**Product brief: flat cabinet heater, 200 W, 120 V, sold without a fan**

**Who needs it and why**
- Panel builders, for outdoor and unheated electrical cabinets where condensation and frost damage equipment.
- They already stock fans and thermostats. They want a flat heater that bolts to their own fan.

**What it must do**
- Give 200 W (+5/−10 %) at 120 V AC, 60 Hz, behind a 3 A time-delay fuse.
- If the fan stops, make itself safe unattended and recover when air returns. A second safeguard must act if the first one sticks.
- Let the fan run while the heat is off, with the fan wired at the heater.

**What it fits**
- Fan: 120 mm square, 25 mm thick, up to 400 g, about 100 m³/h, M4 holes on a 104.8 mm square, leads 1.5 to 1.8 mm across.
- Rail: EN 60715, 35 x 7.5 mm, level, with air blowing upward. Wires may have to leave left, right or straight out from the rail.
- On by hand, off with a screwdriver.
- Cabinet wires up to 2.5 mm².

**Limits**
- At most 150 mm wide, 180 mm long and 70 mm deep along the airflow, with rail mount and fan.
- At most 0.6 kg without fan.
- Survives a 100 N hand pushing down on the edge farthest from the rail.
- Cabinet air −40 to +70 °C, damp.
- Class I, IP20, 2,000 V for 5 s.

**Business**
- 20,000 a year.
- Factory cost at most 15 USD, tooling apart.

**Who makes it**
- A mid-sized maker of electrical cabinet equipment. It has sheet-metal, machining, moulding and assembly shops, and a heating-element line. Regular suppliers cover castings, extrusions, forgings, springs, rubber, ceramics, plating, circuit boards and standard electrical parts.

## Design

## What the numbers ask for

200 W at 120 V is 1.67 A, so the element needs 120²/200 = 72 Ω. At 100 m³/h the air warms by only 200/(1.2 × 1005 × 0.0278) = 6 K. The difficulty is moving heat from a small source into that air.

The hardest mechanical case is the hand on the far edge. With the terminals beyond a fan-sized grille, that edge can lie 157 mm from the rail, which makes 100 N × 0.157 m = 15.7 Nm.

With a 25 mm fan, 45 mm of depth remains for the heater. A solid 119 x 119 x 22 mm aluminium plate would weigh 0.84 kg, so the mass limit also calls for an open grille.

## Where the heat and the wires go

| Choice | Taken | Alternative | Why it loses |
|---|---|---|---|
| Heat source | wire cartridge in a metal grille | self-regulating ceramic heater | its power follows the airflow, and others choose the fan |
| | | open wire in the air | live metal in the airstream needs guards on both faces for IP20 |
| Grille | die-cast aluminium | milled plate | half an hour at 30 USD an hour spends the whole cost aim |
| | | sawn slices of extrusion | bosses, fan recess and seats must all be machined |
| Terminals | box on one edge | box over the grille | 65 x 32 mm covers about a fifth of the fan's opening |
| Rail mount | one clip, three seats | cast-in foot | wires could leave only one way |

## A grille between cartridge and fan

Six rings at 9 mm pitch, 2 mm thick at the front, leave air gaps that narrow from 7 mm there to 5.7 mm at mid depth. A 15.5 mm boss crosses them and feeds each one from the cartridge. A web closes the middle, where the fan's hub gives little air.

The ring faces that the air washes come to about 2π × 316 × 20 mm = 0.04 m², so they shed about 0.5 W/cm². The casting is estimated to run some 60 K above the air, which is to be measured.

The fins stop 1.8 mm short of the back, clear of the fan, which bears on the rim and four corner pads. Its screws pass through 4.3 mm holes with counterbores in the front.

## A cartridge packed solid

The coil is 0.2 mm nichrome, 103.5 turns on a 6.2 mm core. That is 2.08 m at 34.7 Ω/m, or 72 Ω. Two fluted beads centre it, and quartz sand fills the space.

The filled tube is rotary-swaged from 10.5 to 9.95 mm. This packs the sand, crushes the core onto the pins and squeezes the rubber seal. The winding keeps 1.0 mm of insulation all round. A welded disc closes the far end.

At an assumed 1 W/mK the coil runs 200 × ln(8.6/6.6)/(2π × 0.083) = 100 K above the sheath. Magnesia would conduct better; it is the first change if tests show the coil too hot.

The sheath lies dry in a 10 H7 bore. Two stakes hold it and earth it.

## When the fan stops

A bimetal switch sits in a pocket about 12 mm from the cartridge bore. With a sound fan in +70 °C air it may reach an estimated 127 °C, so it opens at 140 °C; a 120 °C switch would trip needlessly. It recloses on cooling. A one-shot fuse at 172 °C is in series, in case the contacts stick.

## Five poles beside hot metal

Heater line, neutral and earth take three poles. Two more pass on the fan's own supply, so it can run alone.

Each pole is a brass block with a 3.1 mm bore and two M3 screws. The outer row serves the cabinet; the inner row, under the cover, serves the heater and fan leads.

The tray that touches the casting is glass-filled PPS. Its flange is 3 mm thick, and 1.5 mm behind the splice. Forks keep the lead loops off the metal. A blade in the cover presses the fan's leads onto the floor.

## Holding the rail from three sides

Three edges have an M4 thread between two ribs, and one clip fits any of them. It reaches down beside the fan and ends 10 mm below it, which the 70 mm limit allows.

Two hooks take the rail's upper lip, and a sprung catch snaps behind the lower one. Both slots are wedges that close on the 1 mm lips.

Under the 100 N hand the rail pushes back with 15,700/35 = 450 N at its lower edge. The clip's weakest section, beside the catch's opening, is 23.5 x 5.2 mm and 27.8 mm away. It sees 450 × 27.8/106 = 118 MPa against a yield of about 160. The clip screw takes 100 × 151/11 = 1.4 kN, or 156 MPa.

## Pieces and how 20,000 a year shapes them

| Piece | Material | Process | What it asks |
|---|---|---|---|
| Body | aluminium A380 | die casting, then drill, ream, tap | parting at mid depth, draft, one slide for bore and pocket |
| Rail clip | aluminium A380 | die casting | slides for hooks and catch tunnel |
| Sheath | stainless 304 | sawn tube, swaged when filled | start wider than the bore |
| End disc | stainless 304 | blanking | plain disc |
| Core, beads | steatite | extrusion, soft firing | one section each |
| Coil | nichrome | winding | even pitch |
| Pins | nickel 200 | cut wire | stock diameter |
| Filling | quartz sand | pouring, swaging | flutes past the beads |
| Spacer, label | mica; polyester film | die cutting | flat outlines |
| Seal bushing | silicone rubber | moulding | holes along the pull |
| Box base | PPS-GF40 V0 | injection moulding | two slides, even walls |
| Box cover | PEI V0 | injection moulding | slides for snaps and entries |
| Terminal strip | PA6 V0 | injection moulding | one slide for five tunnels |
| Inserts | brass C360 | sawn bar, drilled, tapped | constant section |
| Clamp screws | steel 23MnB4 | cold heading, rolling, hardening | small head |
| Clip catch | stainless 304 | progressive die | 1.5 mm strip, two bends |
| Clip spring | stainless 304 | coiling | closed ends |

The cut-out with its fuse, lead wire, crimp splice, ferrules, earth lug, washers and ordinary screws are bought.

## Order of assembly

1. Wind the coil on the core, insert and weld the pins, and add beads, leads, spacer and bushing.
2. Load the tube, fill it from the far end, lay in the disc, swage and weld.
3. Push the cartridge into the body and stake it. Bed the cut-out in silicone and crimp the splice.
4. Screw on the earth lug, then the box base.
5. Wire the loaded terminal strip in front of the box and snap it in. Press the leads into their forks and snap on the cover.
6. Fit the label and the clip with its catch and spring. Test earth, insulation and power.

## Check against the brief

| Target | Verdict |
|---|---|
| 200 W | met at the nominal 72 Ω, which rises some 3 % when hot and gives 194 W, within 180 to 210 W; wire tolerance and swaging shift it, so each cartridge must measure 67 to 77 Ω cold |
| 3 A fuse | met: 1.67 A |
| Fan stops | to be tested; the box seat may briefly reach an estimated 142 °C, and more if the switch sticks, which would soften a PC cover over live terminals. So the cover is PEI V0 and the base PPS-GF40 V0, good for about 170 and 200 °C; both cost more than PC and PBT, and their snaps have to be tested |
| Separate fan supply | met: two poles. Grip on the fan leads to be tested |
| Fan fit | not shown: the 4.3 mm holes on 104.8 mm fit, but a centred 120 mm frame clears the clip by only 0.1 mm, less than the 0.15 mm it can shift on its screws. The clip's 0.6 mm relief must be deepened and its plate worked out again; the heat that a plastic frame takes from the casting has to be measured |
| Rail, three wire directions | met: three edges take the clip, whose catch reaches 5.4 mm into the 7.5 mm deep rail |
| On by hand, off with a screwdriver | missed; on a rough, dry rail the catch may not lock, and 0.88 kg of heater and fan could drop. Before release its noses and spring must be worked out again to snap home at the highest friction of such a rail, which may make it harder to draw |
| 2.5 mm² wires | met: 3.1 mm bore |
| Size | met: 131 x 152 mm with the clip at the side, 121 x 162 mm with it at the end; 57 mm deep, 59 mm with the catch drawn |
| Mass | met: 0.48 kg |
| 100 N hand | to be tested, also on the terminal box where that is the far edge; the clip's plate carries the nominal 118 MPa, but the sharp corners of its catch bed and the hooks' 0.15 mm inner corners may yield locally, so their peak stress must be worked out and their radii enlarged to suit |
| −40 to +70 °C, damp | to be tested; at +70 °C the seat is estimated at 126 °C and the cover's edge at 119 °C, where PBT's 130 °C and PC's 120 °C would leave thin margins, and PPS and PEI leave some 70 and 50 K; at −40 °C an FKM seal would be stiff, so it is silicone rubber, whose grip on the leads has to be tested, and the sand's insulation after long damp, since silicone lets more vapour through; the PA6 strip and the fan's and cabinet's wires have no estimate yet, so the heat at the poles must be worked out and a wire rating stated |
| Class I | met: sheath staked to the casting, casting wired to the earth pole. Earth resistance is tested on each heater |
| IP20 | met: no opening in the box admits a 12 mm finger |
| 2,000 V | to be tested |
| 15 USD | not costed; die casting, one clip for three edges and plain screw terminals serve it, but material, bought parts and labour must be added up before release |

The model does not yet have the catch's new noses and spring, nor the clip's deeper relief and larger radii.

Three weaknesses remain. The clip grips along the rail with only an estimated 25 to 30 N, so knocks from the side need an end stop. The clamp screws are not captive. The cartridge cannot be replaced.

design.py (build123d, millimetres) builds the pieces and their assembly, and ends with product, the parts list, where each made piece names the folder of its shop programs. Its other words: bodies: what moves as one, the first standing still; joins: how the copies of a body hold; joints: a tree, each at 0 in the pose drawn; after: joints that move first; flexible: thin and springy; stops: copies that meet at the end of a range; springs: their two ends; order: each copy with the way it comes from, and how far; show: about six seconds of the product at work; stands: false if it is held, hung or bolted down; mounted: what a wall, door or bench holds; set: formed after fitting; comes_out: pulls right out; along: threaded on before the wire is fixed; in_place: wound, tied or threaded where it sits; carries: the load of its use; yearly: how many are made in a year; spec: the ratings, loads, sizes and flows of such a product; tools: tool points with their payload; harnesses: wires and cables with their ends, holds and runs, cut to length. Part 1 of 2:

FILE: design.py
"""Flat enclosure heater, 200 W at 120 V AC, sold without its fan."""
from math import radians, sqrt, tan

from build123d import *


# Heater body: x to the right, y up, z to the front, parting plane at z = 0
SIZE, DEPTH, HEIGHT, CORNER_R = 119, 22, 151, 6
OUTER_DRAFT, FIN_DRAFT = 1, 2
EDGE_FALL = round(DEPTH / 2 * tan(radians(OUTER_DRAFT)), 2)
RINGS = [12.5 + 9 * k for k in range(6)]
FIN, CREST_R, CELL_R, ROOT_R = 2, 0.8, 1.2, 0.6
SLOT_R, SLOT_END_R, RIM = 66.5, 2.2, 3
FAN_PITCH, FAN_HOLE = 104.8, 4.3  # 120 mm axial fan, M4 screws
FAN_BORE, FAN_BORE_DEPTH = 8.8, 3.5
BACK_SUNK, BACK_STEP = 1.8, 0.25  # the fins stand clear of the fan, and are thicker behind the parting
SEAM_W, SEAM_H = 0.4, 0.2  # trimmed parting line
BACK_RIM, FAN_PAD, FAN_PAD_R = 2, 11.5, 4.4  # the fan bears on this rim and four pads
SAVER_D, SAVER_DEPTH, SAVER_PITCH = 4, 12, (109.4, 89.6)  # pockets that core out the corners
BOSS_D, WEB, WEB_BLEND = 15.5, 6.5, 10
BOSS_END = SIZE / 2 - 1.5
RIB_PITCH, RIB_W, RIB_H = 42, 1.4, 0.9
CLIP_BOSS_D, GATE_FLAT = 9, RIB_PITCH - 3
FLAT_X, FLAT_W, FLAT_H = -20.2, 9.8, 12
EARTH_X, EARTH_Z, EARTH_BOSS_D, EARTH_BOSS_TOP = -11, 4.7, 6.6, -45.3
BRIDGE_H = 5
BOX_SCREW_X, BOX_BOSS_D, BOX_BOSS_TOP, BOX_BOSS_R = 26, 8, -47.8, 2.5
SEAT_W, SEAT_DEPTH = 67, 0.3  # flat seat for the terminal box
SEAT_Y = SEAT_DEPTH - SIZE / 2
BORE_D, BORE_DEPTH, BORE_DRILL, BORE_CHAMFER = 10, 103, 9.8, 0.4  # H7 seat of a 10 mm cartridge
CORED_D, CORED_DRAFT, CORED_TIP = 9.5, 0.6, 3.1  # the tip leaves a vent for the dry-fitted cartridge
STAKE_W, STAKE_IN, STAKE_OUT, STAKE_DEPTH = 2.5, 0.6, 0.7, 0.5
POCKET_X, POCKET_W, POCKET_H, POCKET_DEPTH, POCKET_DRAFT = -19.7, 5.6, 9.2, 30, 1.2  # for the cut-out
TAPS = {3: (2.5, 7.5, 9), 4: (3.3, 8.5, 10)}  # thread: tap drill, thread depth, drill depth
DRILL_POINT = 140

# Cartridge, as swaged: z from its lead end
TUBE_D, TUBE_WALL = 10.5, 0.65
SHEATH_D, SHEATH_BORE, SHEATH_L, SHEATH_SUNK = 9.95, 8.6, 103, 1
POINT_L, POINT_IN = 2, 0.15  # this lead-in seats where the reamed bore ends
DISC_T, SPACER_D, SPACER_T, SPACER_SLOT = 1, SHEATH_BORE - 0.1, 0.5, 2.2
BUSH_D, BUSH_L, BUSH_Z = 9.7, 6, 1.5  # free size: the sheath squeezes it by 11%, and by 17% across the leads
LEAD_D, FILL_Z = 1.7, BUSH_Z + BUSH_L + SPACER_T
CORE_D, CORE_BORE = 6.2, 1.2
BEAD_L, BEAD_BORE, FLUTE_R = 5, 1, 1.3
WIRE_D, TURNS, COIL_PITCH = 0.2, 103.5, 0.8  # 2.08 m of NiCr 80/20: 72 ohm, 200 W at 120 V
COIL_L, COIL_Z = TURNS * COIL_PITCH, FILL_Z + BEAD_L + WIRE_D / 2
BEAD_ZS = (FILL_Z, COIL_Z + COIL_L + WIRE_D / 2)
PIN_D, PIN_X, PIN_Z, PIN_L, PIN_CHAMFER = 0.9, 1.3, 6.5, 92.5, 0.2  # the leads are butt-welded to the pins
TAIL_Y, TAIL_L = (PIN_D + WIRE_D) / 2, 8

# Terminal box: x to the right, y up from its bottom, z to the front from its back
BOX_W, BOX_H, BOX_D, BOX_BACK = 65.5, HEIGHT - SIZE + SEAT_DEPTH, 17, 7.5
WALL, DRAFT, PLAY, BOX_R, BOX_EDGE_R = 1.5, 0.5, 0.2, 2, 0.6
EAR_L, EAR_H, EAR_R = 7.5, 10, 2
SNAP_Y, SNAP_Z, SNAP_L, SNAP_H = 14.5, 4.2, 10, 1.8
INNER_R, BARB, BARB_L = 0.8, 0.8, 8.5
BASE_W = BOX_W - 2 * (WALL + PLAY)
FLANGE_T, FLANGE_HOLE, DRIVER_HOLE = 3, 3.4, 6.5
FLANGE_FOOT = round(BOX_H - FLANGE_T - (BOX_D - 2 * WALL) * tan(radians(DRAFT)), 1)
NOTCH_X, NOTCH_W, NOTCH_Z, WIRE_EDGE_R = -7.5, 29, 4, 0.4  # way for the leads
ENTRY_D, STOP_RIB = 4.2, 1.4
FORK_XS, FORK_L, FORK_T, FORK_H, FORK_GAP = (-17, 0.5), 2.4, 1.2, 4.5, 1.6  # two forks grip the leads
FORK_PITCH = FORK_T + FORK_GAP
FORK_Y = FLANGE_FOOT - FORK_GAP / 2 - FORK_PITCH  # this leaves a second slot between fork and flange
SPLICE_X, SPLICE_Y, BAY_X, BAY_W = 8, 28.3, 12, 21  # the splice's mouth, and its bay in the flange
CRADLE_X, CRADLE_L, FINGER_W = 18.5, 5, 4  # a wall of the base and a finger of the cover shut it in
LATCH_L, LATCH_T, LATCH_REACH, LATCH_H = 6, 1, 0.8, 2  # hold the strip
FAN_LEAD_X, FAN_LEAD_Y, FAN_LEAD_W, FAN_LEAD_T = 25.2, 7.5, 5, 2.6  # slot for the fan's two leads
GRIP_Y, GRIP_W, GRIP_PITCH, GRIP_H, GRIP_GAP = 17, 7, 9, 1, 1.4  # for leads of 1.5 to 1.8
LABEL_W, LABEL_H, LABEL_T, LABEL_R, LABEL_Y = 50, 9, 0.1, 1.8, 21.2
RECESS_W, RECESS_H, RECESS_DEPTH = 52, 10.5, 0.2

# Terminal strip, poles L, N, PE, L2, N2: origin in the middle of its back
POLES, POLE_PITCH, ROW_PITCH = 5, 10, 8
STRIP_X, STRIP_Y = -5, 12
POLE_XS = [(k - POLES // 2) * POLE_PITCH for k in range(POLES)]
POLE_W, POLE_L, POLE_H, STRIP_WEB = 7.8, 17, 9.8, 1.5
STRIP_W = (POLES - 1) * POLE_PITCH + POLE_W
TURRET_D, TURRET_BORE, TURRET_HOLE = 6.4, 5, 6.8
INSERT_W, INSERT_H, INSERT_L, INSERT_R, WIRE_BORE = 5.5, 7.5, 14, 0.5, 3.1  # for 2.5 mm2 and 0.8 Nm
FUNNEL_D = 4.7
WIRE_Z = (POLE_H - INSERT_H + INSERT_W) / 2
SCREW_D, SCREW_L, SCREW_PITCH = 3, 7, 0.5  # M3, class 10.9
HEAD_D, HEAD_H, SLOT_W, SLOT_DEPTH = 4.6, 2, 0.8, 1
SHUT_Z = WIRE_Z - SCREW_D / 2 + SCREW_L
FULL_LIFT = 6.2  # off its thread
OUTER_LIFTS, OUTER_SLOTS = [1.5, 1.5, 1.5, 0, 0], [80, 25, 25, 0, 0]
FERRULE_D, FERRULE_BORE, FERRULE_L = 1.7, 1.4, 6  # stranded wires take ferrules
FERRULE_Z = WIRE_Z - (WIRE_BORE - FERRULE_D) / 2
INNER_LIFTS = [FERRULE_D] * 3 + [0, 0]  # three clamp the heater's leads, two await the fan's

# Rail clip for EN 60715 hat rail 35 x 7.5: x along the rail, y up with the air, z off the body
HOOK_Y, RAIL_RECESS, CATCH_RECESS = -4.5, 35.5, 34.9  # from the hooks' root to the shoulders, and to the catch at rest
SHOULDER_Y, CATCH_Y = HOOK_Y - RAIL_RECESS, HOOK_Y - CATCH_RECESS
CLIP_W, CLIP_FRONT, CLIP_END, CLIP_T, CLIP_R, CLIP_DRAFT = RIB_PITCH - RIB_W - 0.3, 8, -46, 5.8, 1, 1.5
CLIP_HOLE, CLIP_BORE, CLIP_GRIP = 4.5, 8.6, 2.5
FRONT_T, FRONT_SLOPE, FAN_RELIEF, SHOULDER_H = 1.5, 33, 0.6, 2.6
HOOK_GAP, HOOK_H, HOOK_REACH = 21, 10.3, 2.4
HOOK_SLOT, HOOK_WEDGE, NOSE_SLOT, NOSE_WEDGE = 0.95, 15, 0.9, 10  # both slots close on the rail's 1 mm lips
CATCH_W, CATCH_T, CATCH_Z, CATCH_H, CATCH_R, CATCH_REACH, LEAD_IN = 24, 1.5, 2.1, 9.1, 0.3, 1.5, 25
CATCH_L, SHANK_W, SHANK_L, CATCH_TRAVEL = CATCH_Y - CLIP_END, 16, 27.4, 2.3
WAY_Z, WAY_H, BAR_L = 1.95, CATCH_T + PLAY, 7.4  # the shank's way, and the bar across it
WINDOW_W, SPIGOT_W, SPIGOT_LS, PULL_W, PULL_T, PEG_D, PEG_H = 7, 2.3, (4.5, 2), 7, 2, 2.4, 0.7
SPRING_WIRE, SPRING_D, SPRING_COILS, SPRING_FREE, SPRING_L = 0.8, 4.5, 12, 21, 17  # 27 N on the rail, 37 N drawn back
SPRING_Y, SPRING_Z = CATCH_Y + BAR_L, CATCH_Z + CATCH_T / 2

# Bought parts
CUTOUT_W, CUTOUT_H, CUTOUT_L, SLEEVE_T = 4, 7.6, 28, 0.4
SPLICE_D, SPLICE_L, CRIMP_D, CRIMP_BORE, CRIMP_L, SKIRT_L = 4.6, 14, 3.9, 2.3, 8, 5
LUG_D, LUG_HOLE, LUG_T, LUG_L, BARREL_D, BARREL_L = 6, 3.2, 0.8, 11, 3.2, 5
BARREL_Z, LUG_TURN = BARREL_D / 2 + 0.1, 7  # the lug is turned away from the cartridge's leads
M3_WASHER, M4_WASHER = (6, 3.2, 0.4), (8, 4.3, 0.5)

UP = (Align.CENTER, Align.CENTER, Align.MIN)
ABOVE = (Align.CENTER, Align.MIN)
SEAT = Plane((0, SEAT_Y, 0), x_dir=(1, 0, 0), z_dir=(0, -1, 0))
SEAT_TAPS = [(-BOX_SCREW_X, 0), (EARTH_X, EARTH_Z), (BOX_SCREW_X, 0)]
CLIP_SEATS = [Plane(Vector(way) * SIZE / 2, z_dir=way) for way in ((1, 0, 0), (0, 1, 0), (-1, 0, 0))]


def blind_hole(d, drill, depth, drill_depth):
    """A tapped or reamed hole below z = 0, with the drill's point under it."""
    tip = drill_depth + drill / 2 / tan(radians(DRILL_POINT / 2))
    with BuildPart(mode=Mode.PRIVATE) as hole:
        with BuildSketch(Plane.XZ):
            Polygon((0, 1), (0, -tip), (drill / 2, -drill_depth), (drill / 2, -depth), (d / 2, -depth), (d / 2, 1), align=None)
        revolve(axis=Axis.Z)
    return hole.part


def air_cells(step):
    """The mouths of the cells between rings and spokes, and of the corner slots, less `step` all round."""
    fin = FIN + 2 * step
    with BuildSketch(mode=Mode.PRIVATE) as cells:
        for r in reversed(RINGS):
            if r < RINGS[-1]:
                Circle(r + fin / 2, mode=Mode.SUBTRACT)
            if r > RINGS[0]:
                Circle(r - fin / 2)
        for angle in (45, -45):
            Rectangle(SIZE, fin, rotation=angle, mode=Mode.SUBTRACT)
        Rectangle(2 * RINGS[-2], fin, mode=Mode.SUBTRACT)
        fillet([v for v in cells.vertices() if abs(v.Y) > fin / 4], CELL_R)
        Circle(RINGS[0] - fin / 2)
    with BuildSketch(mode=Mode.PRIVATE) as slots:
        Rectangle(SIZE - 2 * (RIM + step), SIZE - 2 * (RIM + step))
        Circle(SLOT_R - step, mode=Mode.INTERSECT)
        Circle(RINGS[-1] + fin / 2, mode=Mode.SUBTRACT)
        fillet(slots.vertices(), SLOT_END_R - step)
    return cells.faces() + slots.faces()


def grille_half(sunk=0, step=0):
    """Frame, fins and cartridge boss from the parting plane to one face; the round crests lie `sunk` below it."""
    half, cells = DEPTH / 2, air_cells(step)
    face = Plane.XY.offset(half)
    with BuildPart(mode=Mode.PRIVATE) as grille:
        with BuildSketch():
            RectangleRounded(SIZE, SIZE, CORNER_R)
        extrude(amount=half, taper=OUTER_DRAFT)
        fillet(grille.edges().group_by(Axis.Z)[-1], CREST_R)
        if sunk:
            with BuildSketch(face) as hollow:
                Rectangle(SIZE - 2 * BACK_RIM, SIZE - 2 * BACK_RIM)
                with GridLocations(SIZE, SIZE, 2, 2):
                    RectangleRounded(2 * FAN_PAD, 2 * FAN_PAD, FAN_PAD_R, mode=Mode.SUBTRACT)
                fillet([v for v in hollow.vertices() if max(abs(v.X), abs(v.Y)) > RINGS[-1] - 1], CELL_R)
            extrude(amount=-sunk, mode=Mode.SUBTRACT)
            draft(grille.faces(Select.LAST).filter_by(Axis.Z, reverse=True), face, FIN_DRAFT)
        extrude(cells, half, mode=Mode.SUBTRACT)
        draft(grille.faces(Select.LAST).filter_by(Axis.Z, reverse=True), face, FIN_DRAFT)
        crests = grille.faces().filter_by(Plane.XY).sort_by(Axis.Z)[1]
        fillet(crests.inner_wires().edges(), CREST_R)
        if not sunk:
            # Web inside the second ring, and out to the third at the top and lower right
            with BuildSketch():
                Polygon((0, 0), (SIZE, SIZE), (-SIZE, SIZE), align=None)
                Circle(RINGS[1])
                Polygon((0, 0), (0, -SIZE), (SIZE, -SIZE), align=None)
                Circle(RINGS[2], mode=Mode.INTERSECT)
            extrude(amount=WEB)
            roots = grille.edges().filter_by_position(Axis.Z, WEB - 0.01, WEB + 0.01)
            fillet([e for e in roots if any(abs(v.X) > 1 for v in e.vertices())], ROOT_R)
        Cylinder(BOSS_D / 2, 2 * BOSS_END, 180, (90, 0, 0), (*ABOVE, Align.CENTER))
        fillet([e for e in grille.edges(Select.LAST).filter_by(GeomType.BSPLINE) if abs(e.center().Y) > RINGS[2]], ROOT_R)
    return grille.part


def make_casting():
    """The heater body as it leaves the die, before its holes are machined."""
    half, front, back = DEPTH / 2, grille_half(), grille_half(BACK_SUNK, BACK_STEP)
    pockets, cored = corner_pockets(), slide_forms()
    with BuildPart() as body:
        add(front)
        add(back, rotation=(180, 0, 0))
        # Blend from the cartridge boss into the web
        with BuildSketch(Plane.XZ.offset(RINGS[1] - FIN / 2)) as saddle:
            Circle(BOSS_D / 2)
            Rectangle(BOSS_D + 1, WEB, align=ABOVE)
            fillet(saddle.vertices().group_by(Axis.Y)[-1].sort_by(Axis.X)[1:3], WEB_BLEND)
        extrude(amount=-(RINGS[1] + RINGS[2] - FIN))
        # Flat boss for the cut-out, up to the third ring and along the spoke to the fourth
        left, right = FLAT_X - FLAT_W / 2, FLAT_X + FLAT_W / 2
        with BuildSketch():
            Polygon((left, -BOSS_END), (right, -BOSS_END), (right, -sqrt(RINGS[2]**2 - right**2)),
                    *[(-r / sqrt(2),) * 2 for r in RINGS[2:4]], (left, -sqrt(RINGS[3]**2 - left**2)), align=None)
        extrude(amount=FLAT_H / 2, both=True, taper=FIN_DRAFT)
        # Earth boss, bridged to its neighbours
        with BuildSketch():
            Polygon((right - 1, -BOSS_END), (0, -BOSS_END), (0, -RINGS[4]), (right - 1, -sqrt(RINGS[4]**2 - right**2)), align=None)
        extrude(amount=BRIDGE_H, taper=FIN_DRAFT)
        with BuildPart() as earth:
            with BuildSketch(Pos(EARTH_X, -BOSS_END)):
                Rectangle(EARTH_BOSS_D + 0.6, BOSS_END + EARTH_BOSS_TOP, align=ABOVE)
            extrude(amount=EARTH_Z + EARTH_BOSS_D / 2, taper=FIN_DRAFT)
            fillet(earth.edges().group_by(Axis.Z)[-1].filter_by(Axis.Y), EARTH_BOSS_D / 2)
        # Bosses for the box screws and the clip screw
        with BuildPart() as bosses:
            with BuildSketch(Plane.XZ.offset(BOSS_END)):
                with Locations((BOX_SCREW_X, 0)):
                    Circle(BOX_BOSS_D / 2)
            extrude(amount=-(BOSS_END + BOX_BOSS_TOP))
            fillet(bosses.edges().sort_by(Axis.Y)[-1], BOX_BOSS_R)
            with BuildSketch(Plane.YZ.offset(RINGS[4])):
                Circle(CLIP_BOSS_D / 2)
            extrude(amount=BOSS_END - RINGS[4])
            mirror(about=Plane.YZ)
        # Ribs that keep the clip from turning, on three edges
        with BuildSketch():
            with PolarLocations(SIZE / 2 + RIB_H, 3, angular_range=270), GridLocations(0, RIB_PITCH, 1, 2):
                Rectangle(RIB_H + 1.5, RIB_W, align=(Align.MAX, Align.CENTER))
        extrude(amount=half, both=True, taper=OUTER_DRAFT)
        # Parting line, milled off with the gate
        with BuildSketch():
            RectangleRounded(SIZE + 2 * SEAM_H, SIZE + 2 * SEAM_H, CORNER_R + SEAM_H)
            RectangleRounded(SIZE - 1, SIZE - 1, CORNER_R, mode=Mode.SUBTRACT)
            Rectangle(GATE_FLAT, SIZE, align=ABOVE, mode=Mode.SUBTRACT)
        extrude(amount=SEAM_W / 2, both=True)
        # Cored and counterbored holes for the fan
        with GridLocations(FAN_PITCH, FAN_PITCH, 2, 2):
            for turn in (0, 180):
                Cone(FAN_HOLE / 2, FAN_HOLE / 2 + half * tan(radians(FIN_DRAFT)), half, align=UP, rotation=(turn, 0, 0), mode=Mode.SUBTRACT)
        with BuildSketch(Plane.YX.offset(-half)):
            with GridLocations(FAN_PITCH, FAN_PITCH, 2, 2):
                Circle(FAN_BORE / 2)
        extrude(amount=FAN_BORE_DEPTH, taper=FIN_DRAFT, mode=Mode.SUBTRACT)
        add([*pockets, cored], mode=Mode.SUBTRACT)
    return body.part


def corner_pockets():
    """Two in the back of each corner keep its walls even."""
    with BuildPart(mode=Mode.PRIVATE) as pockets:
        with BuildSketch(Plane.XY.offset(BACK_SUNK - DEPTH / 2)):
            for pitch in (SAVER_PITCH, SAVER_PITCH[::-1]):
                with GridLocations(*pitch, 2, 2):
                    Circle(SAVER_D / 2)
        extrude(amount=SAVER_DEPTH, taper=FIN_DRAFT + 1)
    return pockets.solids()


def slide_forms():
    """What the die's slide shapes: box seat, pocket and bore, whose pin is steadied through the top clip hole."""
    tip = SIZE - BORE_DEPTH + 3
    with BuildPart(mode=Mode.PRIVATE) as forms:
        with BuildSketch(SEAT):
            with Locations((POCKET_X, 0)):
                RectangleRounded(POCKET_W, POCKET_H, CELL_R)
        extrude(amount=-POCKET_DEPTH)
        draft(forms.faces().filter_by(Axis.Y, reverse=True), SEAT, -POCKET_DRAFT)
        with Locations(SEAT.reverse()):
            Cone(CORED_D / 2, CORED_D / 2 - BORE_DEPTH * tan(radians(CORED_DRAFT)), BORE_DEPTH, align=UP)
        with Locations(SEAT.reverse().offset(BORE_DEPTH)):
            Cone(CORED_TIP / 2, CORED_TIP / 2 - tip * tan(radians(POCKET_DRAFT)), tip, align=UP)
        with BuildSketch(SEAT):
            Rectangle(SEAT_W, DEPTH + 2)
        extrude(amount=1)
    return forms.part


def make_heater_body(staked=True):
    bore = blind_hole(BORE_D, BORE_DRILL, BORE_DEPTH, BORE_DEPTH + 1)
    m3, m4 = (blind_hole(d, *TAPS[d]) for d in (3, 4))
    casting = make_casting()
    with BuildPart() as body:
        add(casting)
        with Locations(SEAT):
            add(bore, mode=Mode.SUBTRACT)
            CounterSinkHole(BORE_DRILL / 2, BORE_D / 2 + BORE_CHAMFER, 1, 90)
            with Locations(*SEAT_TAPS):
                add(m3, mode=Mode.SUBTRACT)
        with Locations(*CLIP_SEATS):
            add(m4, mode=Mode.SUBTRACT)
        if staked:
            # Two stakes at the bore's mouth bear on the sheath's end: they hold it and earth it
            with BuildSketch(SEAT):
                Rectangle(BORE_D + 2 * STAKE_OUT, STAKE_W)
                Circle(BORE_D / 2 - STAKE_IN, mode=Mode.SUBTRACT)
            extrude(amount=-SHEATH_SUNK)
            with Locations(SEAT):
                Box(BORE_D + 2 * STAKE_OUT, STAKE_W, 2 * STAKE_DEPTH, mode=Mode.SUBTRACT)
    return body.part


def make_sheath():
    """Swaged over its whole length, onto filling, bushing and end disc."""
    inner, outer = SHEATH_BORE / 2, SHEATH_D / 2
    with BuildPart() as sheath:
        with BuildSketch(Plane.XZ):
            Polygon((inner, 0), (outer, 0), (outer, SHEATH_L - POINT_L), (outer - POINT_IN, SHEATH_L), (inner, SHEATH_L), align=None)
        revolve(axis=Axis.Z)
    return sheath.part


def make_end_disc():
    with BuildPart() as disc:
        Cylinder(SHEATH_BORE / 2, DISC_T, align=UP)
    return disc.part


def two_bore(d, bore, length, aside=0):
    """A round piece that the two pins or leads pass through."""
    with BuildPart() as piece:
        with BuildSketch():
            Circle(d / 2)
            with Locations((-PIN_X, aside), (PIN_X, aside)):
                Circle(bore / 2, mode=Mode.SUBTRACT)
        extrude(amount=length)
    return piece.part


def make_core():
    return two_bore(CORE_D, CORE_BORE, COIL_L - WIRE_D, -WIRE_D / 2)


def make_centring_bead():
    """One on the pins at each end of the core keeps the winding off the sheath; the powder runs down its flutes."""
    plain = two_bore(SHEATH_BORE, BEAD_BORE, BEAD_L)
    with BuildPart() as bead:
        add(plain)
        with PolarLocations(SHEATH_BORE / 2, 4, 45):
            Hole(FLUTE_R)
    return bead.part


def make_spacer():
    """Its slot passes over both leads."""
    with BuildPart() as spacer:
        with BuildSketch():
            Circle(SPACER_D / 2)
            SlotCenterToCenter(2 * PIN_X, SPACER_SLOT, mode=Mode.SUBTRACT)
        extrude(amount=SPACER_T)
    return spacer.part


def make_bushing():
    return two_bore(BUSH_D, LEAD_D, BUSH_L)


def make_pin():
    with BuildPart() as pin:
        Cylinder(PIN_D / 2, PIN_L, align=UP)
        chamfer(pin.edges().filter_by(GeomType.CIRCLE), PIN_CHAMFER)
    return pin.part


def make_coil():
    """Each end of the wire crosses an end of the core and is tucked into a bore beside a pin."""
    with BuildPart() as coil:
        with BuildSketch(Plane.XY.offset(-WIRE_D / 2)):
            Circle(CORE_D / 2 + WIRE_D)
            Circle(CORE_D / 2, mode=Mode.SUBTRACT)
        extrude(amount=COIL_L + WIRE_D)
        for way, z in ((1, 0), (-1, COIL_L)):
            with BuildLine(Plane.XZ.offset(TAIL_Y)) as tail:
                FilletPolyline((way * CORE_D / 2, z), (way * PIN_X, z), (way * PIN_X, z + way * TAIL_L), radius=WIRE_D)
            with BuildSketch(tail.line ^ 0):
                Circle(WIRE_D / 2)
            sweep()
    return coil.part


def make_filling():
    bead = make_centring_bead()
    with BuildPart() as filling:
        with BuildSketch(Plane.XY.offset(FILL_Z)):
            Circle(SHEATH_BORE / 2)
        extrude(amount=SHEATH_L - DISC_T - FILL_Z)
        with Locations((0, 0, COIL_Z - WIRE_D / 2)):
            Cylinder(CORE_D / 2 + WIRE_D, COIL_L + WIRE_D, align=UP, mode=Mode.SUBTRACT)
        with Locations(*[(0, 0, z) for z in BEAD_ZS]):
            add(bead, mode=Mode.SUBTRACT)
        with Locations((0, 0, PIN_Z)), GridLocations(2 * PIN_X, 0, 2, 1):
            Cylinder(BEAD_BORE / 2, PIN_L, align=UP, mode=Mode.SUBTRACT)
    return filling.part


def cover_outside():
    """The cover as a solid block, with the recess for the label."""
    with BuildPart(mode=Mode.PRIVATE) as block:
        with BuildSketch() as outline:
            Rectangle(BOX_W, BOX_H, align=ABOVE)
            fillet(outline.vertices().group_by(Axis.Y)[0], BOX_R)
        extrude(amount=BOX_D, taper=DRAFT)
        fillet(block.edges().group_by(Axis.Z)[-1].sort_by(Axis.Y)[:-1], BOX_EDGE_R)
        with Locations((0, LABEL_Y, BOX_D - RECESS_DEPTH)):
            Box(RECESS_W, RECESS_H, 1, align=UP, mode=Mode.SUBTRACT)
    return block.part


def cover_room():
    """The hollow of the cover, open at the back and the top."""
    with BuildPart(mode=Mode.PRIVATE) as room:
        with BuildSketch(Pos(0, WALL)):
            RectangleRounded(BOX_W - 2 * WALL, BOX_H, INNER_R, align=ABOVE)
        extrude(amount=BOX_D - WALL, taper=DRAFT)
        fillet(room.edges().group_by(Axis.Z)[-1], INNER_R / 2)
    return room.part


def ear(width, play):
    """An end of the base's flange or, without play, its notch in the cover."""
    with BuildPart(mode=Mode.PRIVATE) as lug:
        with BuildSketch(Pos(0, BOX_H - EAR_L + play)):
            Rectangle(width, EAR_L + 1, align=ABOVE)
        extrude(amount=EAR_H - play, taper=DRAFT)
        fillet(lug.edges().group_by(Axis.Z)[-1].sort_by(Axis.Y)[0], EAR_R - play)
    return lug.part


def wire_entries(driver=False):
    """The ways for the installer's wires and, in the base, for the driver of the box screws."""
    with BuildPart(mode=Mode.PRIVATE) as entries:
        with BuildSketch(Plane.XZ):
            with Locations((STRIP_X, WALL + WIRE_Z)), GridLocations(POLE_PITCH, 0, POLES, 1):
                Circle(ENTRY_D / 2)
            if driver:
                with Locations((0, BOX_BACK)), GridLocations(2 * BOX_SCREW_X, 0, 2, 1):
                    Circle(DRIVER_HOLE / 2)
        extrude(amount=STRIP_Y - POLE_L / 2, both=True)
    return entries.part


def make_box_cover():
    outside, room, notches, entries = cover_outside(), cover_room(), ear(BOX_W + 2, 0), wire_entries()
    with BuildPart() as cover:
        add(outside)
        add([room, notches, entries], mode=Mode.SUBTRACT)
        # Snap slots and turret holes
        with Locations((0, SNAP_Y, SNAP_Z)):
            Box(BOX_W + 2, SNAP_L, SNAP_H, align=UP, mode=Mode.SUBTRACT)
        with Locations((STRIP_X, STRIP_Y - ROW_PITCH / 2, BOX_D)), GridLocations(POLE_PITCH, 0, POLES, 1):
            Hole(TURRET_HOLE / 2, 2 * WALL)
        # A braced blade presses the fan's leads down between two ribs of the base
        for size, short in (((GRIP_W, STOP_RIB), GRIP_GAP), ((STOP_RIB, GRIP_W), GRIP_H + FAN_LEAD_T)):
            with BuildSketch(Plane((FAN_LEAD_X, GRIP_Y, BOX_D - WALL), x_dir=(1, 0, 0), z_dir=(0, 0, -1))):
                RectangleRounded(*size, 0.5)
            extrude(amount=BOX_D - 2 * WALL - short, taper=DRAFT)
        fillet(cover.faces().sort_by_distance((FAN_LEAD_X, GRIP_Y, WALL))[0].edges(), WIRE_EDGE_R)
        # A finger keeps the splice in its cradle
        with BuildSketch(Plane((CRADLE_X, SPLICE_Y, BOX_D - WALL), x_dir=(1, 0, 0), z_dir=(0, 0, -1))):
            RectangleRounded(STOP_RIB, FINGER_W, 0.5)
        extrude(amount=BOX_D - 2 * WALL - SPLICE_D - 2 * PLAY, taper=DRAFT)
    return cover.part


def barb_windows():
    """The room under the barbs for cover and strip, open to the back of the base."""
    with BuildPart(mode=Mode.PRIVATE) as windows:
        with BuildSketch(Pos(0, SNAP_Y)):
            with GridLocations(BASE_W + 2.7, 0, 2, 1):
                Rectangle(3, BARB_L + 2 * PLAY)
        extrude(amount=SNAP_Z + PLAY, taper=2 * DRAFT)
        with BuildSketch(Pos(STRIP_X, STRIP_Y)):
            with GridLocations(STRIP_W + 3 * PLAY - 3, 0, 2, 1):
                Rectangle(3, LATCH_L + 2 * PLAY)
        extrude(amount=WALL + POLE_H + PLAY / 2, taper=DRAFT)
    return windows.part


def make_box_base():
    lug, windows, entries = ear(WALL + 0.4, PLAY), barb_windows(), wire_entries(driver=True)
    edge, top, latch = BASE_W / 2, BOX_D - WALL - PLAY, STRIP_W / 2 + PLAY
    with BuildPart() as base:
        # A tray, whose walls lead a screwdriver's push into the flange against the casting
        with BuildSketch(Pos(0, WALL + PLAY)):
            RectangleRounded(BASE_W, BOX_H, INNER_R, align=ABOVE)
        extrude(amount=top, taper=DRAFT)
        with BuildSketch(Pos(0, 2 * WALL + PLAY, top)):
            RectangleRounded(BASE_W - 2 * WALL, BOX_H - FLANGE_T - 2 * WALL - PLAY, INNER_R / 2, align=ABOVE)
        extrude(amount=WALL - top, taper=DRAFT, mode=Mode.SUBTRACT)
        add(entries, mode=Mode.SUBTRACT)
        # A round-edged slot for the fan's leads, and the ribs that grip them
        with BuildSketch(Pos(FAN_LEAD_X, FAN_LEAD_Y)):
            SlotOverall(FAN_LEAD_W, FAN_LEAD_T)
        extrude(amount=WALL, mode=Mode.SUBTRACT)
        fillet(base.edges(Select.LAST).filter_by(Plane.XY), 0.5)
        with BuildPart() as grips:
            with BuildSketch(Pos(FAN_LEAD_X + WALL / 2, GRIP_Y, WALL)):
                with GridLocations(0, GRIP_PITCH, 1, 2):
                    RectangleRounded(GRIP_W + WALL, STOP_RIB, 0.5)
            extrude(amount=GRIP_H, taper=DRAFT)
            fillet(grips.edges().group_by(Axis.Z)[-1], WIRE_EDGE_R)
        # The flange's ears, its screw holes and a notch for the leads
        with GridLocations(BOX_W - WALL - 0.4, 0, 2, 1):
            add(lug)
        split(bisect_by=Plane.XZ.offset(-BOX_H))
        with BuildSketch(Plane.XZ.offset(-BOX_H)) as openings:
            with Locations((NOTCH_X, NOTCH_Z + BOX_D / 2)):
                Trapezoid(NOTCH_W + 0.6, BOX_D, 90 - 2 * DRAFT, rotation=180)
            fillet(openings.vertices(), 1)
            with Locations((0, BOX_BACK)), GridLocations(2 * BOX_SCREW_X, 0, 2, 1):
                Circle(FLANGE_HOLE / 2)
        extrude(amount=FLANGE_T + 1, mode=Mode.SUBTRACT)
        # A bay in the flange takes the splice and the earth lead's loop, and keeps both off the hot casting
        with BuildSketch(Pos(BAY_X, BOX_H - WALL - FLANGE_T, top)):
            RectangleRounded(BAY_W, 2 * FLANGE_T, INNER_R)
        extrude(amount=WALL - top, taper=DRAFT, mode=Mode.SUBTRACT)
        fillet(base.edges().sort_by_distance((NOTCH_X + NOTCH_W / 2, BOX_H - WALL, BOX_D / 2))[0], WIRE_EDGE_R)
        # Round-edged forks for the leads, and the cradle's wall
        with BuildPart() as guides:
            with BuildSketch(Plane.XY.offset(WALL)):
                with Locations(*[(x, FORK_Y) for x in FORK_XS]), GridLocations(0, FORK_PITCH, 1, 2):
                    RectangleRounded(FORK_L, FORK_T, 0.5)
                with Locations((CRADLE_X, SPLICE_Y - (SPLICE_D + PLAY + FORK_T) / 2)):
                    RectangleRounded(CRADLE_L, FORK_T, 0.5)
            extrude(amount=FORK_H, taper=DRAFT)
            fillet(guides.edges().group_by(Axis.Z)[-1], WIRE_EDGE_R)
        # Barbs, over which the cover's sides spring
        with BuildSketch(Plane.XZ.offset(-SNAP_Y)):
            Polygon((edge - 0.3, SNAP_Z), (edge + BARB, SNAP_Z), (edge + BARB, SNAP_Z + 0.5), (edge - 0.3, SNAP_Z + SNAP_H + 0.4), align=None)
            mirror(about=Plane.YZ)
        extrude(amount=BARB_L / 2, both=True)
        # The strip snaps under two latches, of which only the right one bends; a rib takes the push of the wires
        with BuildPart() as latches:
            with BuildSketch(Pos(STRIP_X + latch - LATCH_REACH, STRIP_Y, WALL)):
                Rectangle(LATCH_REACH + LATCH_T, LATCH_L, align=(Align.MIN, Align.CENTER))
            extrude(amount=POLE_H + LATCH_H, taper=DRAFT)
            crown = latches.faces().sort_by(Axis.Z)[-1]
            chamfer(crown.edges().sort_by(Axis.X)[0], LATCH_REACH, LATCH_H - 0.6, reference=crown)
            mirror(about=Plane.YZ.offset(STRIP_X))
        add(windows, mode=Mode.SUBTRACT)
        with BuildSketch(Pos(STRIP_X, STRIP_Y + POLE_L / 2 + PLAY, WALL)):
            Rectangle((POLES - 1) * POLE_PITCH, STOP_RIB, align=ABOVE)
        extrude(amount=WALL, taper=DRAFT)
    return base.part


def tunnels():
    """The rooms for the inserts, open at the top, each with a wire entry through its floor."""
    floor = Plane.XZ.offset(INSERT_L / 2 + 0.1)
    with BuildPart(mode=Mode.PRIVATE) as room:
        with BuildSketch(floor):
            with Locations((0, POLE_H / 2)):
                Rectangle(INSERT_W + PLAY, INSERT_H + PLAY)
        extrude(amount=floor.origin.Y - POLE_L / 2)
        draft(room.faces().filter_by(Axis.Y, reverse=True), floor, DRAFT)
        with BuildSketch(floor):
            with Locations((0, WIRE_Z)):
                Circle(ENTRY_D / 2)
        extrude(amount=floor.origin.Y + POLE_L / 2)
    return [Pos(x, 0) * room.part for x in POLE_XS]


def make_terminal_strip():
    rooms = tunnels()
    with BuildPart() as strip:
        with BuildSketch():
            with GridLocations(POLE_PITCH, 0, POLES, 1):
                Rectangle(POLE_W, POLE_L)
        extrude(amount=POLE_H, taper=DRAFT)
        with BuildSketch():
            Rectangle((POLES - 1) * POLE_PITCH, POLE_L)
        extrude(amount=STRIP_WEB, taper=DRAFT)
        # The outer turrets end flush with the cover, the inner ones under it
        for y, top in ((-ROW_PITCH / 2, BOX_D - WALL), (ROW_PITCH / 2, BOX_D - 2 * WALL - PLAY)):
            with BuildSketch(Pos(0, y, POLE_H)):
                with GridLocations(POLE_PITCH, 0, POLES, 1):
                    Circle(TURRET_D / 2)
            extrude(amount=top - POLE_H, taper=DRAFT)
            with BuildSketch(Plane((0, y, top), x_dir=(1, 0, 0), z_dir=(0, 0, -1))):
                with GridLocations(POLE_PITCH, 0, POLES, 1):
                    Circle(TURRET_BORE / 2)
            extrude(amount=top - POLE_H / 2, taper=DRAFT, mode=Mode.SUBTRACT)
        add(rooms, mode=Mode.SUBTRACT)
    return strip.part


def make_terminal_insert():
    """The wire's bore lies on the y axis."""
    with BuildPart() as insert:
        with BuildSketch(Plane.XZ):
            with Locations((0, -INSERT_W / 2)):
                RectangleRounded(INSERT_W, INSERT_H, INSERT_R, align=ABOVE)
            Circle(WIRE_BORE / 2, mode=Mode.SUBTRACT)
        extrude(amount=INSERT_L / 2, both=True)
        chamfer([end.inner_wires()[0].edge() for end in insert.faces().filter_by(Axis.Y)], (FUNNEL_D - WIRE_BORE) / 2)
        with GridLocations(0, ROW_PITCH, 1, 2):
            Cylinder(SCREW_D / 2, INSERT_H, align=UP, mode=Mode.SUBTRACT)
    return insert.part


def make_clamp_screw():
    """Its ball end fills the insert's bore, so that no strand slips past, and has no edge that cuts."""
    r = SCREW_D / 2
    with BuildPart() as screw:
        with BuildSketch(Plane.XZ) as profile:
            with BuildLine():
                Polyline((r, r - SCREW_L), (r, 0), (HEAD_D / 2, 0), (HEAD_D / 2, HEAD_H), (0, HEAD_H), (0, -SCREW_L))
                CenterArc((0, r - SCREW_L), r, -90, 90)
            make_face()
            fillet(profile.vertices().group_by(Axis.X)[-1], 0.3)
        revolve(axis=Axis.Z)
        with Locations((0, 0, HEAD_H - SLOT_DEPTH)):
            Box(HEAD_D + 1, SLOT_W, HEAD_H, align=UP, mode=Mode.SUBTRACT)
    return screw.part


def make_label():
    with BuildPart() as label:
        with BuildSketch():
            RectangleRounded(LABEL_W, LABEL_H, LABEL_R)
        extrude(amount=LABEL_T)
    return label.part


def hook_slots():
    """The wedge-shaped room for the rail's upper lip under each hook."""
    mouth = HOOK_REACH + 2
    with BuildPart(mode=Mode.PRIVATE) as slot:
        with BuildSketch(Plane.YZ.offset(HOOK_GAP / 2)) as section:
            with Locations((HOOK_Y, CLIP_T)):
                Polygon((0, 0), (0, HOOK_SLOT), (-mouth, HOOK_SLOT + mouth * tan(radians(HOOK_WEDGE))), (-mouth, 0), align=None)
            fillet(section.vertices().group_by(Axis.X)[-1], 0.15)
        extrude(amount=(CLIP_W - HOOK_GAP) / 2 + 2, taper=-DRAFT)
        mirror(about=Plane.YZ)
    return slot.solids().sort_by(Axis.X)


def catch_way():
    """The tunnel for the catch's shank, under the bar."""
    with BuildPart(mode=Mode.PRIVATE) as way:
        with Locations((0, SPRING_Y, WAY_Z)):
            Box(SHANK_W + 2 * PLAY, SPRING_Y - CLIP_END + 2, WAY_H, align=(Align.CENTER, Align.MAX, Align.MIN))
        # Its roof, on which the wedged catch bears, has no draft
        draft(way.faces().filter_by(Axis.Y, reverse=True).sort_by(Axis.Z)[:-1], Plane.XZ.offset(-SPRING_Y), -DRAFT)
    return way.part


def clip_hollows():
    """Under the clip: room for the body's drafted edge, its seam and the fan, and openings for spring and screwdriver."""
    with BuildPart(mode=Mode.PRIVATE) as hollows:
        with BuildSketch(Plane.YZ):
            Polygon((DEPTH / 2, -1), (DEPTH / 2, -EDGE_FALL), (0, 0), (-DEPTH / 2, -EDGE_FALL), (-DEPTH / 2 - 0.1, FAN_RELIEF),
                    (CLIP_END - 2, FAN_RELIEF), (CLIP_END - 3, -1), align=None)
            Circle(SEAM_W + SEAM_H)
        extrude(amount=CLIP_W / 2 + 1, both=True)
        with BuildSketch():
            with Locations((0, SPRING_Y)):
                Trapezoid(SHANK_W, SPRING_L + 0.5, 74, align=ABOVE)
            with Locations((0, CLIP_END)):
                RectangleRounded(PULL_W + 2, 2 * (CATCH_L - 1), CLIP_R)
        extrude(amount=WAY_Z, taper=CLIP_DRAFT)
    return hollows.part


def make_rail_clip():
    slots, way, hollows = hook_slots(), catch_way(), clip_hollows()
    lean, tip = tan(radians(2 * CLIP_DRAFT)), HOOK_Y - HOOK_REACH
    with BuildPart() as clip:
        # A plate between the body's ribs: hooks with a sloping back, the rail's floor, and shoulders that keep it square
        with BuildSketch(Pos(0, CLIP_END, -EDGE_FALL)):
            RectangleRounded(CLIP_W, CLIP_FRONT - CLIP_END, CLIP_R, align=ABOVE)
        extrude(amount=EDGE_FALL + HOOK_H, taper=CLIP_DRAFT)
        split(bisect_by=Plane(Location((0, CLIP_FRONT, FRONT_T), (-FRONT_SLOPE, 0, 0))), keep=Keep.BOTTOM)
        with BuildSketch(Plane.YZ):
            with Locations((0, CLIP_T)):
                Polygon((tip, 0), (tip + HOOK_H * lean, HOOK_H), (CLIP_END, HOOK_H), (CLIP_END, SHOULDER_H), (SHOULDER_Y - 0.8, SHOULDER_H),
                        (SHOULDER_Y - SHOULDER_H / 2 * lean, SHOULDER_H / 2), (SHOULDER_Y, 0), align=None)
        extrude(amount=CLIP_W, both=True, mode=Mode.SUBTRACT)
        # The gap between the hooks, and beds for the catch's shank and head
        for width, low, high, z in ((HOOK_GAP, tip - 1, CLIP_FRONT, CLIP_T), (SHANK_W + 2 * PLAY, SPRING_Y, CATCH_Y + SHANK_L + 0.3, WAY_Z),
                                    (CATCH_W + 4 * PLAY, CLIP_END - 1, CATCH_Y, WAY_Z)):
            with BuildSketch(Pos(0, low, z)):
                Rectangle(width, high - low, align=ABOVE)
            extrude(amount=HOOK_H - z, taper=-CLIP_DRAFT, mode=Mode.SUBTRACT)
        add([*slots, way, hollows], mode=Mode.SUBTRACT)
        # Sunk seat and hole for the screw
        with BuildSketch(Plane.XY.offset(CLIP_GRIP)):
            Circle(CLIP_BORE / 2)
        extrude(amount=CLIP_T, taper=-2 * CLIP_DRAFT, mode=Mode.SUBTRACT)
        Hole(CLIP_HOLE / 2)
    return clip.part


def nose_outline():
    """From the catch's throat along the wedge to the tip, up the lead-in and back: (y, height over the shank's underside)."""
    throat = CLIP_T + NOSE_SLOT - CATCH_Z
    tip = throat + CATCH_REACH * tan(radians(NOSE_WEDGE))
    return [(0, throat), (CATCH_REACH, tip), (CATCH_REACH - (CATCH_H - tip) * tan(radians(LEAD_IN)), CATCH_H), (-CATCH_L, CATCH_H)]


def window_outline():
    """The spring's window in the shank, with a spigot at each end."""
    low, high = BAR_L - 0.3, BAR_L + SPRING_L
    side = [(SPIGOT_W / 2, low + SPIGOT_LS[0]), (SPIGOT_W / 2, low), (WINDOW_W / 2, low),
            (WINDOW_W / 2, high), (SPIGOT_W / 2, high), (SPIGOT_W / 2, high - SPIGOT_LS[1])]
    return side + [(-x, y) for x, y in reversed(side)]


def make_clip_catch(staked=True):
    """A flat shank and a channel-shaped head, whose two noses wedge behind the rail's lower lip; the throat lies at y = 0."""
    with BuildPart() as catch:
        with BuildSketch(Plane.XZ):
            RectangleRounded(CATCH_W, 2 * CATCH_H, 2 * CATCH_T, align=ABOVE)
            offset(amount=-CATCH_T, mode=Mode.SUBTRACT)
        extrude(amount=CATCH_L, both=True)
        with BuildSketch(Plane.YZ) as side:
            Polygon((-CATCH_L, 0), (0, 0), *nose_outline(), align=None)
            fillet([v for v in side.vertices() if v.Y > CATCH_T], CATCH_R)
        extrude(amount=CATCH_W, both=True, mode=Mode.INTERSECT)
        with BuildSketch() as shank:
            Rectangle(SHANK_W, SHANK_L, align=ABOVE)
            Polygon(*window_outline(), align=None, mode=Mode.SUBTRACT)
            fillet([v for v in shank.vertices() if v.Y > 1], CATCH_R)
        extrude(amount=CATCH_T)
        # A screwdriver in this slot draws the catch back
        with BuildSketch(Pos(0, -CATCH_L / 2)):
            SlotOverall(PULL_W, PULL_T)
        extrude(amount=CATCH_T, mode=Mode.SUBTRACT)
        if staked:
            # Two pegs, pushed up after fitting, end the travel at the bar and keep the catch in the clip
            with Locations((0, BAR_L + CATCH_TRAVEL + PEG_D / 2)), GridLocations((SHANK_W + WINDOW_W) / 2, 0, 2, 1):
                Cylinder(PEG_D / 2, CATCH_T + PEG_H, align=UP)
                Cylinder(PEG_D / 2, PEG_H, align=UP, mode=Mode.SUBTRACT)
    return catch.part


def make_clip_spring():
    return make_ring(SPRING_D, SPRING_D - 2 * SPRING_WIRE, SPRING_L)


def make_cut_out():
    """Bimetal switch and thermal fuse, end to end; their sleeve runs on over the leads to the mouth of the pocket."""
    with BuildPart() as case:
        with BuildSketch():
            RectangleRounded(CUTOUT_W, CUTOUT_H, 1)
        extrude(amount=POCKET_DEPTH)
        with BuildSketch():
            RectangleRounded(CUTOUT_W - 2 * SLEEVE_T, CUTOUT_H - 2 * SLEEVE_T, 1 - SLEEVE_T)
        extrude(amount=POCKET_DEPTH - CUTOUT_L, mode=Mode.SUBTRACT)
    return case.part


def make_splice():
    """A crimp barrel in a closed cap, whose skirt runs on over the insulation of both leads; its mouth lies at z = 0."""
    with BuildPart() as splice:
        Cylinder(SPLICE_D / 2, SPLICE_L, align=UP)
        fillet(splice.edges().sort_by(Axis.Z)[-1], 1)
        Cylinder(CRIMP_D / 2, SKIRT_L, align=UP, mode=Mode.SUBTRACT)
        Cylinder(CRIMP_BORE / 2, SKIRT_L + CRIMP_L, align=UP, mode=Mode.SUBTRACT)
    return splice.part


def make_earth_lug():
    with BuildPart() as lug:
        with BuildSketch():
            Circle(LUG_D / 2)
            Rectangle(LUG_L - BARREL_L + 1, BARREL_D - 1, align=(Align.MIN, Align.CENTER))
            Circle(LUG_HOLE / 2, mode=Mode.SUBTRACT)
        extrude(amount=LUG_T)
        with BuildSketch(Plane.YZ.offset(LUG_L - BARREL_L)):
            with Locations((0, BARREL_Z)):
                Circle(BARREL_D / 2)
                Circle(BARREL_D / 2 - LUG_T, mode=Mode.SUBTRACT)
        extrude(amount=BARREL_L)
    return lug.part


def make_ring(d, bore, length):
    """A washer, a ferrule or a tube."""
    with BuildPart() as ring:
        Cylinder(d / 2, length, align=UP)
        Hole(bore / 2)
    return ring.part

def make_pan_screw(d, length, head_d, head_h):
    """ISO 7045."""
    with BuildPart() as screw:
        Cylinder(head_d / 2, head_h, align=UP)
        fillet(screw.edges().sort_by(Axis.Z)[-1], head_h / 2)
        Cylinder(d / 2, length, align=UP, rotation=(180, 0, 0))
        with Locations((0, 0, head_h)):
            for turn in (0, 90):
                Box(d, d / 4, head_h, rotation=(0, 0, turn), mode=Mode.SUBTRACT)
    return screw.part


def make_button_screw(d, length, head_d, head_h, key):
    """ISO 7380."""
    with BuildPart() as screw:
        Cylinder(head_d / 2, head_h, align=UP)
        fillet(screw.edges().sort_by(Axis.Z)[-1], 0.9 * head_h)
        Cylinder(d / 2, length, align=UP, rotation=(180, 0, 0))
        with BuildSketch(Plane.XY.offset(head_h)):
            RegularPolygon(key / 2, 6, major_radius=False)
        extrude(amount=-0.6 * head_h, mode=Mode.SUBTRACT)
    return screw.part


# Places in the product
CENTRE_Z = HEIGHT - SIZE / 2
ON_BODY = Location((0, 0, CENTRE_Z), (90, 0, 0))
ON_BOX = Location((0, BOX_BACK, 0), (90, 0, 0))
ON_STRIP = ON_BOX * Pos(STRIP_X, STRIP_Y, WALL)
ON_CARTRIDGE = Location((0, 0, BOX_H + SHEATH_SUNK), (0, 0, 90))
ON_CLIP = Plane((SIZE / 2, 0, CENTRE_Z), x_dir=(0, 0, 1), z_dir=(1, 0, 0)).location  # on a level rail the heater lies flat and blows upward
SPRING_AT = Vector(SIZE / 2 + SPRING_Z, -SPRING_Y, CENTRE_Z)
ON_EARTH = Location((EARTH_X, -EARTH_Z, BOX_H), (180, 0, 0))
FLANGE_Z = BOX_H - FLANGE_T - BOX_BACK * tan(radians(DRAFT))
CUTOUT_Z = BOX_H + POCKET_DEPTH - CUTOUT_L
ON_LUG = ON_EARTH * Location((0, 0, M3_WASHER[2]), (0, 0, LUG_TURN))
ON_SPLICE = ON_BOX * Location((SPLICE_X, SPLICE_Y, WALL + SPLICE_D / 2), (0, 90, 0))
ON_FERRULES = [ON_STRIP * Location((x, INSERT_L / 2, FERRULE_Z), (90, 0, 0)) for x in POLE_XS[:3]]

if __name__ == "__main__":
    pin, bead, insert, clamp_screw = make_pin(), make_centring_bead(), make_terminal_insert(), make_clamp_screw()
    m3_washer, m3_screw, ferrule = make_ring(*M3_WASHER), make_pan_screw(3, 8, 5.6, 2.4), make_ring(FERRULE_D, FERRULE_BORE, FERRULE_L)
    on_flange = [Location((x, 0, FLANGE_Z), (180, 0, 0)) for x in (-BOX_SCREW_X, BOX_SCREW_X)]
    outer_row = [Location((x, -ROW_PITCH / 2, SHUT_Z + lift), (0, 0, slot)) for x, lift, slot in zip(POLE_XS, OUTER_LIFTS, OUTER_SLOTS)]
    inner_row = [Location((x, ROW_PITCH / 2, SHUT_Z + lift)) for x, lift in zip(POLE_XS, INNER_LIFTS)]
    assembly = Compound(children=[
        ON_BODY * make_heater_body(),  # Heater body-1
        ON_CARTRIDGE * make_sheath(),  # Sheath-1
        ON_CARTRIDGE * Pos(0, 0, SHEATH_L - DISC_T) * make_end_disc(),  # End disc-1
        ON_CARTRIDGE * Pos(0, 0, COIL_Z + WIRE_D / 2) * make_core(),  # Core-1
        ON_CARTRIDGE * Pos(0, 0, COIL_Z) * make_coil(),  # Heating coil-1
        *[ON_CARTRIDGE * Pos(x, 0, PIN_Z) * pin for x in (-PIN_X, PIN_X)],  # Terminal pin
        *[ON_CARTRIDGE * Pos(0, 0, z) * bead for z in BEAD_ZS],  # Centring bead
        ON_CARTRIDGE * make_filling(),  # Filling-1
        ON_CARTRIDGE * Pos(0, 0, BUSH_Z + BUSH_L) * make_spacer(),  # Spacer-1
        ON_CARTRIDGE * Pos(0, 0, BUSH_Z) * make_bushing(),  # Seal bushing-1
        Pos(POCKET_X, 0, BOX_H) * make_cut_out(),  # Thermal cut-out-1
        ON_SPLICE * make_splice(),  # Splice-1
        ON_LUG * make_earth_lug(),  # Earth lug-1
        *[ON_EARTH * Pos(0, 0, z) * m3_washer for z in (0, M3_WASHER[2] + LUG_T)],  # Toothed washer
        ON_EARTH * Pos(0, 0, LUG_T + 2 * M3_WASHER[2]) * m3_screw,  # Earth screw-1
        ON_BOX * make_box_base(),  # Box base-1
        *[place * m3_washer for place in on_flange],  # Box washer
        *[place * Pos(0, 0, M3_WASHER[2]) * m3_screw for place in on_flange],  # Box screw
        ON_STRIP * make_terminal_strip(),  # Terminal strip-1
        *[ON_STRIP * Pos(x, 0, WIRE_Z) * insert for x in POLE_XS],  # Terminal insert
        *[ON_STRIP * place * clamp_screw for place in outer_row + inner_row],  # Clamp screw
        *[place * ferrule for place in ON_FERRULES],  # Ferrule
        ON_BOX * make_box_cover(),  # Box cover-1
        ON_BOX * Pos(0, LABEL_Y, BOX_D - RECESS_DEPTH) * make_label(),  # Label-1
        ON_CLIP * make_rail_clip(),  # Rail clip-1
        ON_CLIP * Pos(0, CATCH_Y, CATCH_Z) * make_clip_catch(),  # Clip catch-1
        Location(SPRING_AT, (90, 0, 0)) * make_clip_spring(),  # Clip spring-1
        ON_CLIP * Pos(0, 0, CLIP_GRIP) * make_ring(*M4_WASHER),  # Clip washer-1
        ON_CLIP * Pos(0, 0, CLIP_GRIP + M4_WASHER[2]) * make_button_screw(4, 10, 7.6, 2.2, 2.5),  # Clip screw-1
    ])

POLE_AT = [(STRIP_X + x, BOX_BACK - WALL - WIRE_Z) for x in POLE_XS]
RISE, FALL, RIGHT, BACK = [0, 0, 1], [0, 0, -1], [1, 0, 0], [0, 1, 0]
PIN_END = BOX_H + SHEATH_SUNK + PIN_Z
SEAL_Z = BOX_H + SHEATH_SUNK + BUSH_Z + 1
CRIMP_AT, LUG_END = (ON_SPLICE * Pos(0, 0, SKIRT_L)).position, (ON_LUG * Pos(LUG_L, 0, BARREL_Z)).position

# Wiring: stranded leads for 200 C. Their loops let the strip be wired in front of the open box; the earth lead comes taut last
LEAD, AMPS, FORK_LIFT = "AWG18 PTFE 600 V", 1.67, 1.2
LINE_LOOP = [[-19, -3.5, 29], [-14.5, -6.5, 26], [-9, -5, 26], [-7.5, 0.5, 26.5], [-11.5, 4.5, 26]]
NEUTRAL_LOOP, NEUTRAL_WAY = [[4, -6, 28], [10.5, -3, 26], [6.5, 2.5, 25.5]], [[-5, 2.5, 25.5], [-11.5, 2.5, 24]]
EARTH_LOOP, LINK_WAY = [[10, -6.5, 29], [14, -1, 26.5], [9, 4.5, 25]], [[-18.5, 1.5, 30.5], [-14, 2.5, 28], [-8, 4.5, 28]]


def pole(k):
    """A ferrule under the inner screw of pole k."""
    return {"on": f"Terminal insert-{k}", "drawn": f"Ferrule-{k}", "by": "ferrule", "at": ON_FERRULES[k - 1].position, "out": RISE}


def cut_out_lead(y):
    return {"on": "Thermal cut-out-1", "by": "lead", "at": [POCKET_X, y, CUTOUT_Z], "out": FALL}


def pin_weld(k, y):
    """A lead is butt-welded to pin k before spacer and bushing are threaded on."""
    return {"on": f"Terminal pin-{k}", "by": "weld", "at": [0, y, PIN_END], "out": FALL, "after": "Centring bead-2"}


def seal_grip(y):
    """The swaged bushing takes the pull off the weld."""
    return {"by": "Seal bushing-1", "at": [0, y, SEAL_Z], "along": FALL, "after": "Seal bushing-1"}


def fork(k, z=FORK_Y, layer=0, after="@terminals"):
    """Leads are pressed into the forks from the front, one on another."""
    return {"by": "Box base-1", "at": [FORK_XS[k], BOX_BACK - WALL - FORK_LIFT - layer * (LEAD_D + PLAY), z], "along": RIGHT, "after": after}


def dressed(*via):
    return {"via": via, "dressed": True}


def copies(name, count):
    return [f"{name}-{k + 1}" for k in range(count)]


product = {
    "name": "Flat enclosure heater 200 W 120 V",
    "yearly": 20000,
    "pieces": {
        "Heater body": {"folder": "heater_body", "material": "aluminium A380", "finish": "cast aluminium", "set": True},
        "Sheath": {"folder": "sheath", "material": "stainless steel 304", "finish": "stainless steel", "set": True},
        "End disc": {"folder": "end_disc", "material": "stainless steel 304", "finish": "stainless steel"},
        "Core": {"folder": "core", "material": "ceramic steatite", "finish": "white ceramic"},
        "Centring bead": {"folder": "bead", "material": "ceramic steatite", "finish": "white ceramic"},
        "Heating coil": {"folder": "coil", "material": "nichrome", "finish": "stainless steel", "flexible": True},
        "Terminal pin": {"folder": "pin", "material": "nickel alloy 200", "finish": "stainless steel"},
        "Filling": {"folder": "filling", "material": "quartz sand", "finish": "white ceramic"},
        "Spacer": {"folder": "spacer", "material": "mica sheet", "finish": "mica sheet"},
        "Seal bushing": {"folder": "bushing", "material": "rubber silicone", "finish": "black rubber"},
        "Box base": {"folder": "box_base", "material": "PPS-GF40 V0", "finish": "#303034 plastic"},
        "Box cover": {"folder": "box_cover", "material": "PEI V0", "finish": "#303034 plastic"},
        "Terminal strip": {"folder": "terminal_strip", "material": "PA6 V0", "finish": "white plastic"},
        "Terminal insert": {"folder": "terminal_insert", "material": "brass C360", "finish": "brass", "threads": [
            {"male": False, "d": SCREW_D, "pitch": SCREW_PITCH, "from": [0, y, INSERT_H - INSERT_W / 2], "to": [0, y, 0]}
            for y in (-ROW_PITCH / 2, ROW_PITCH / 2)]},
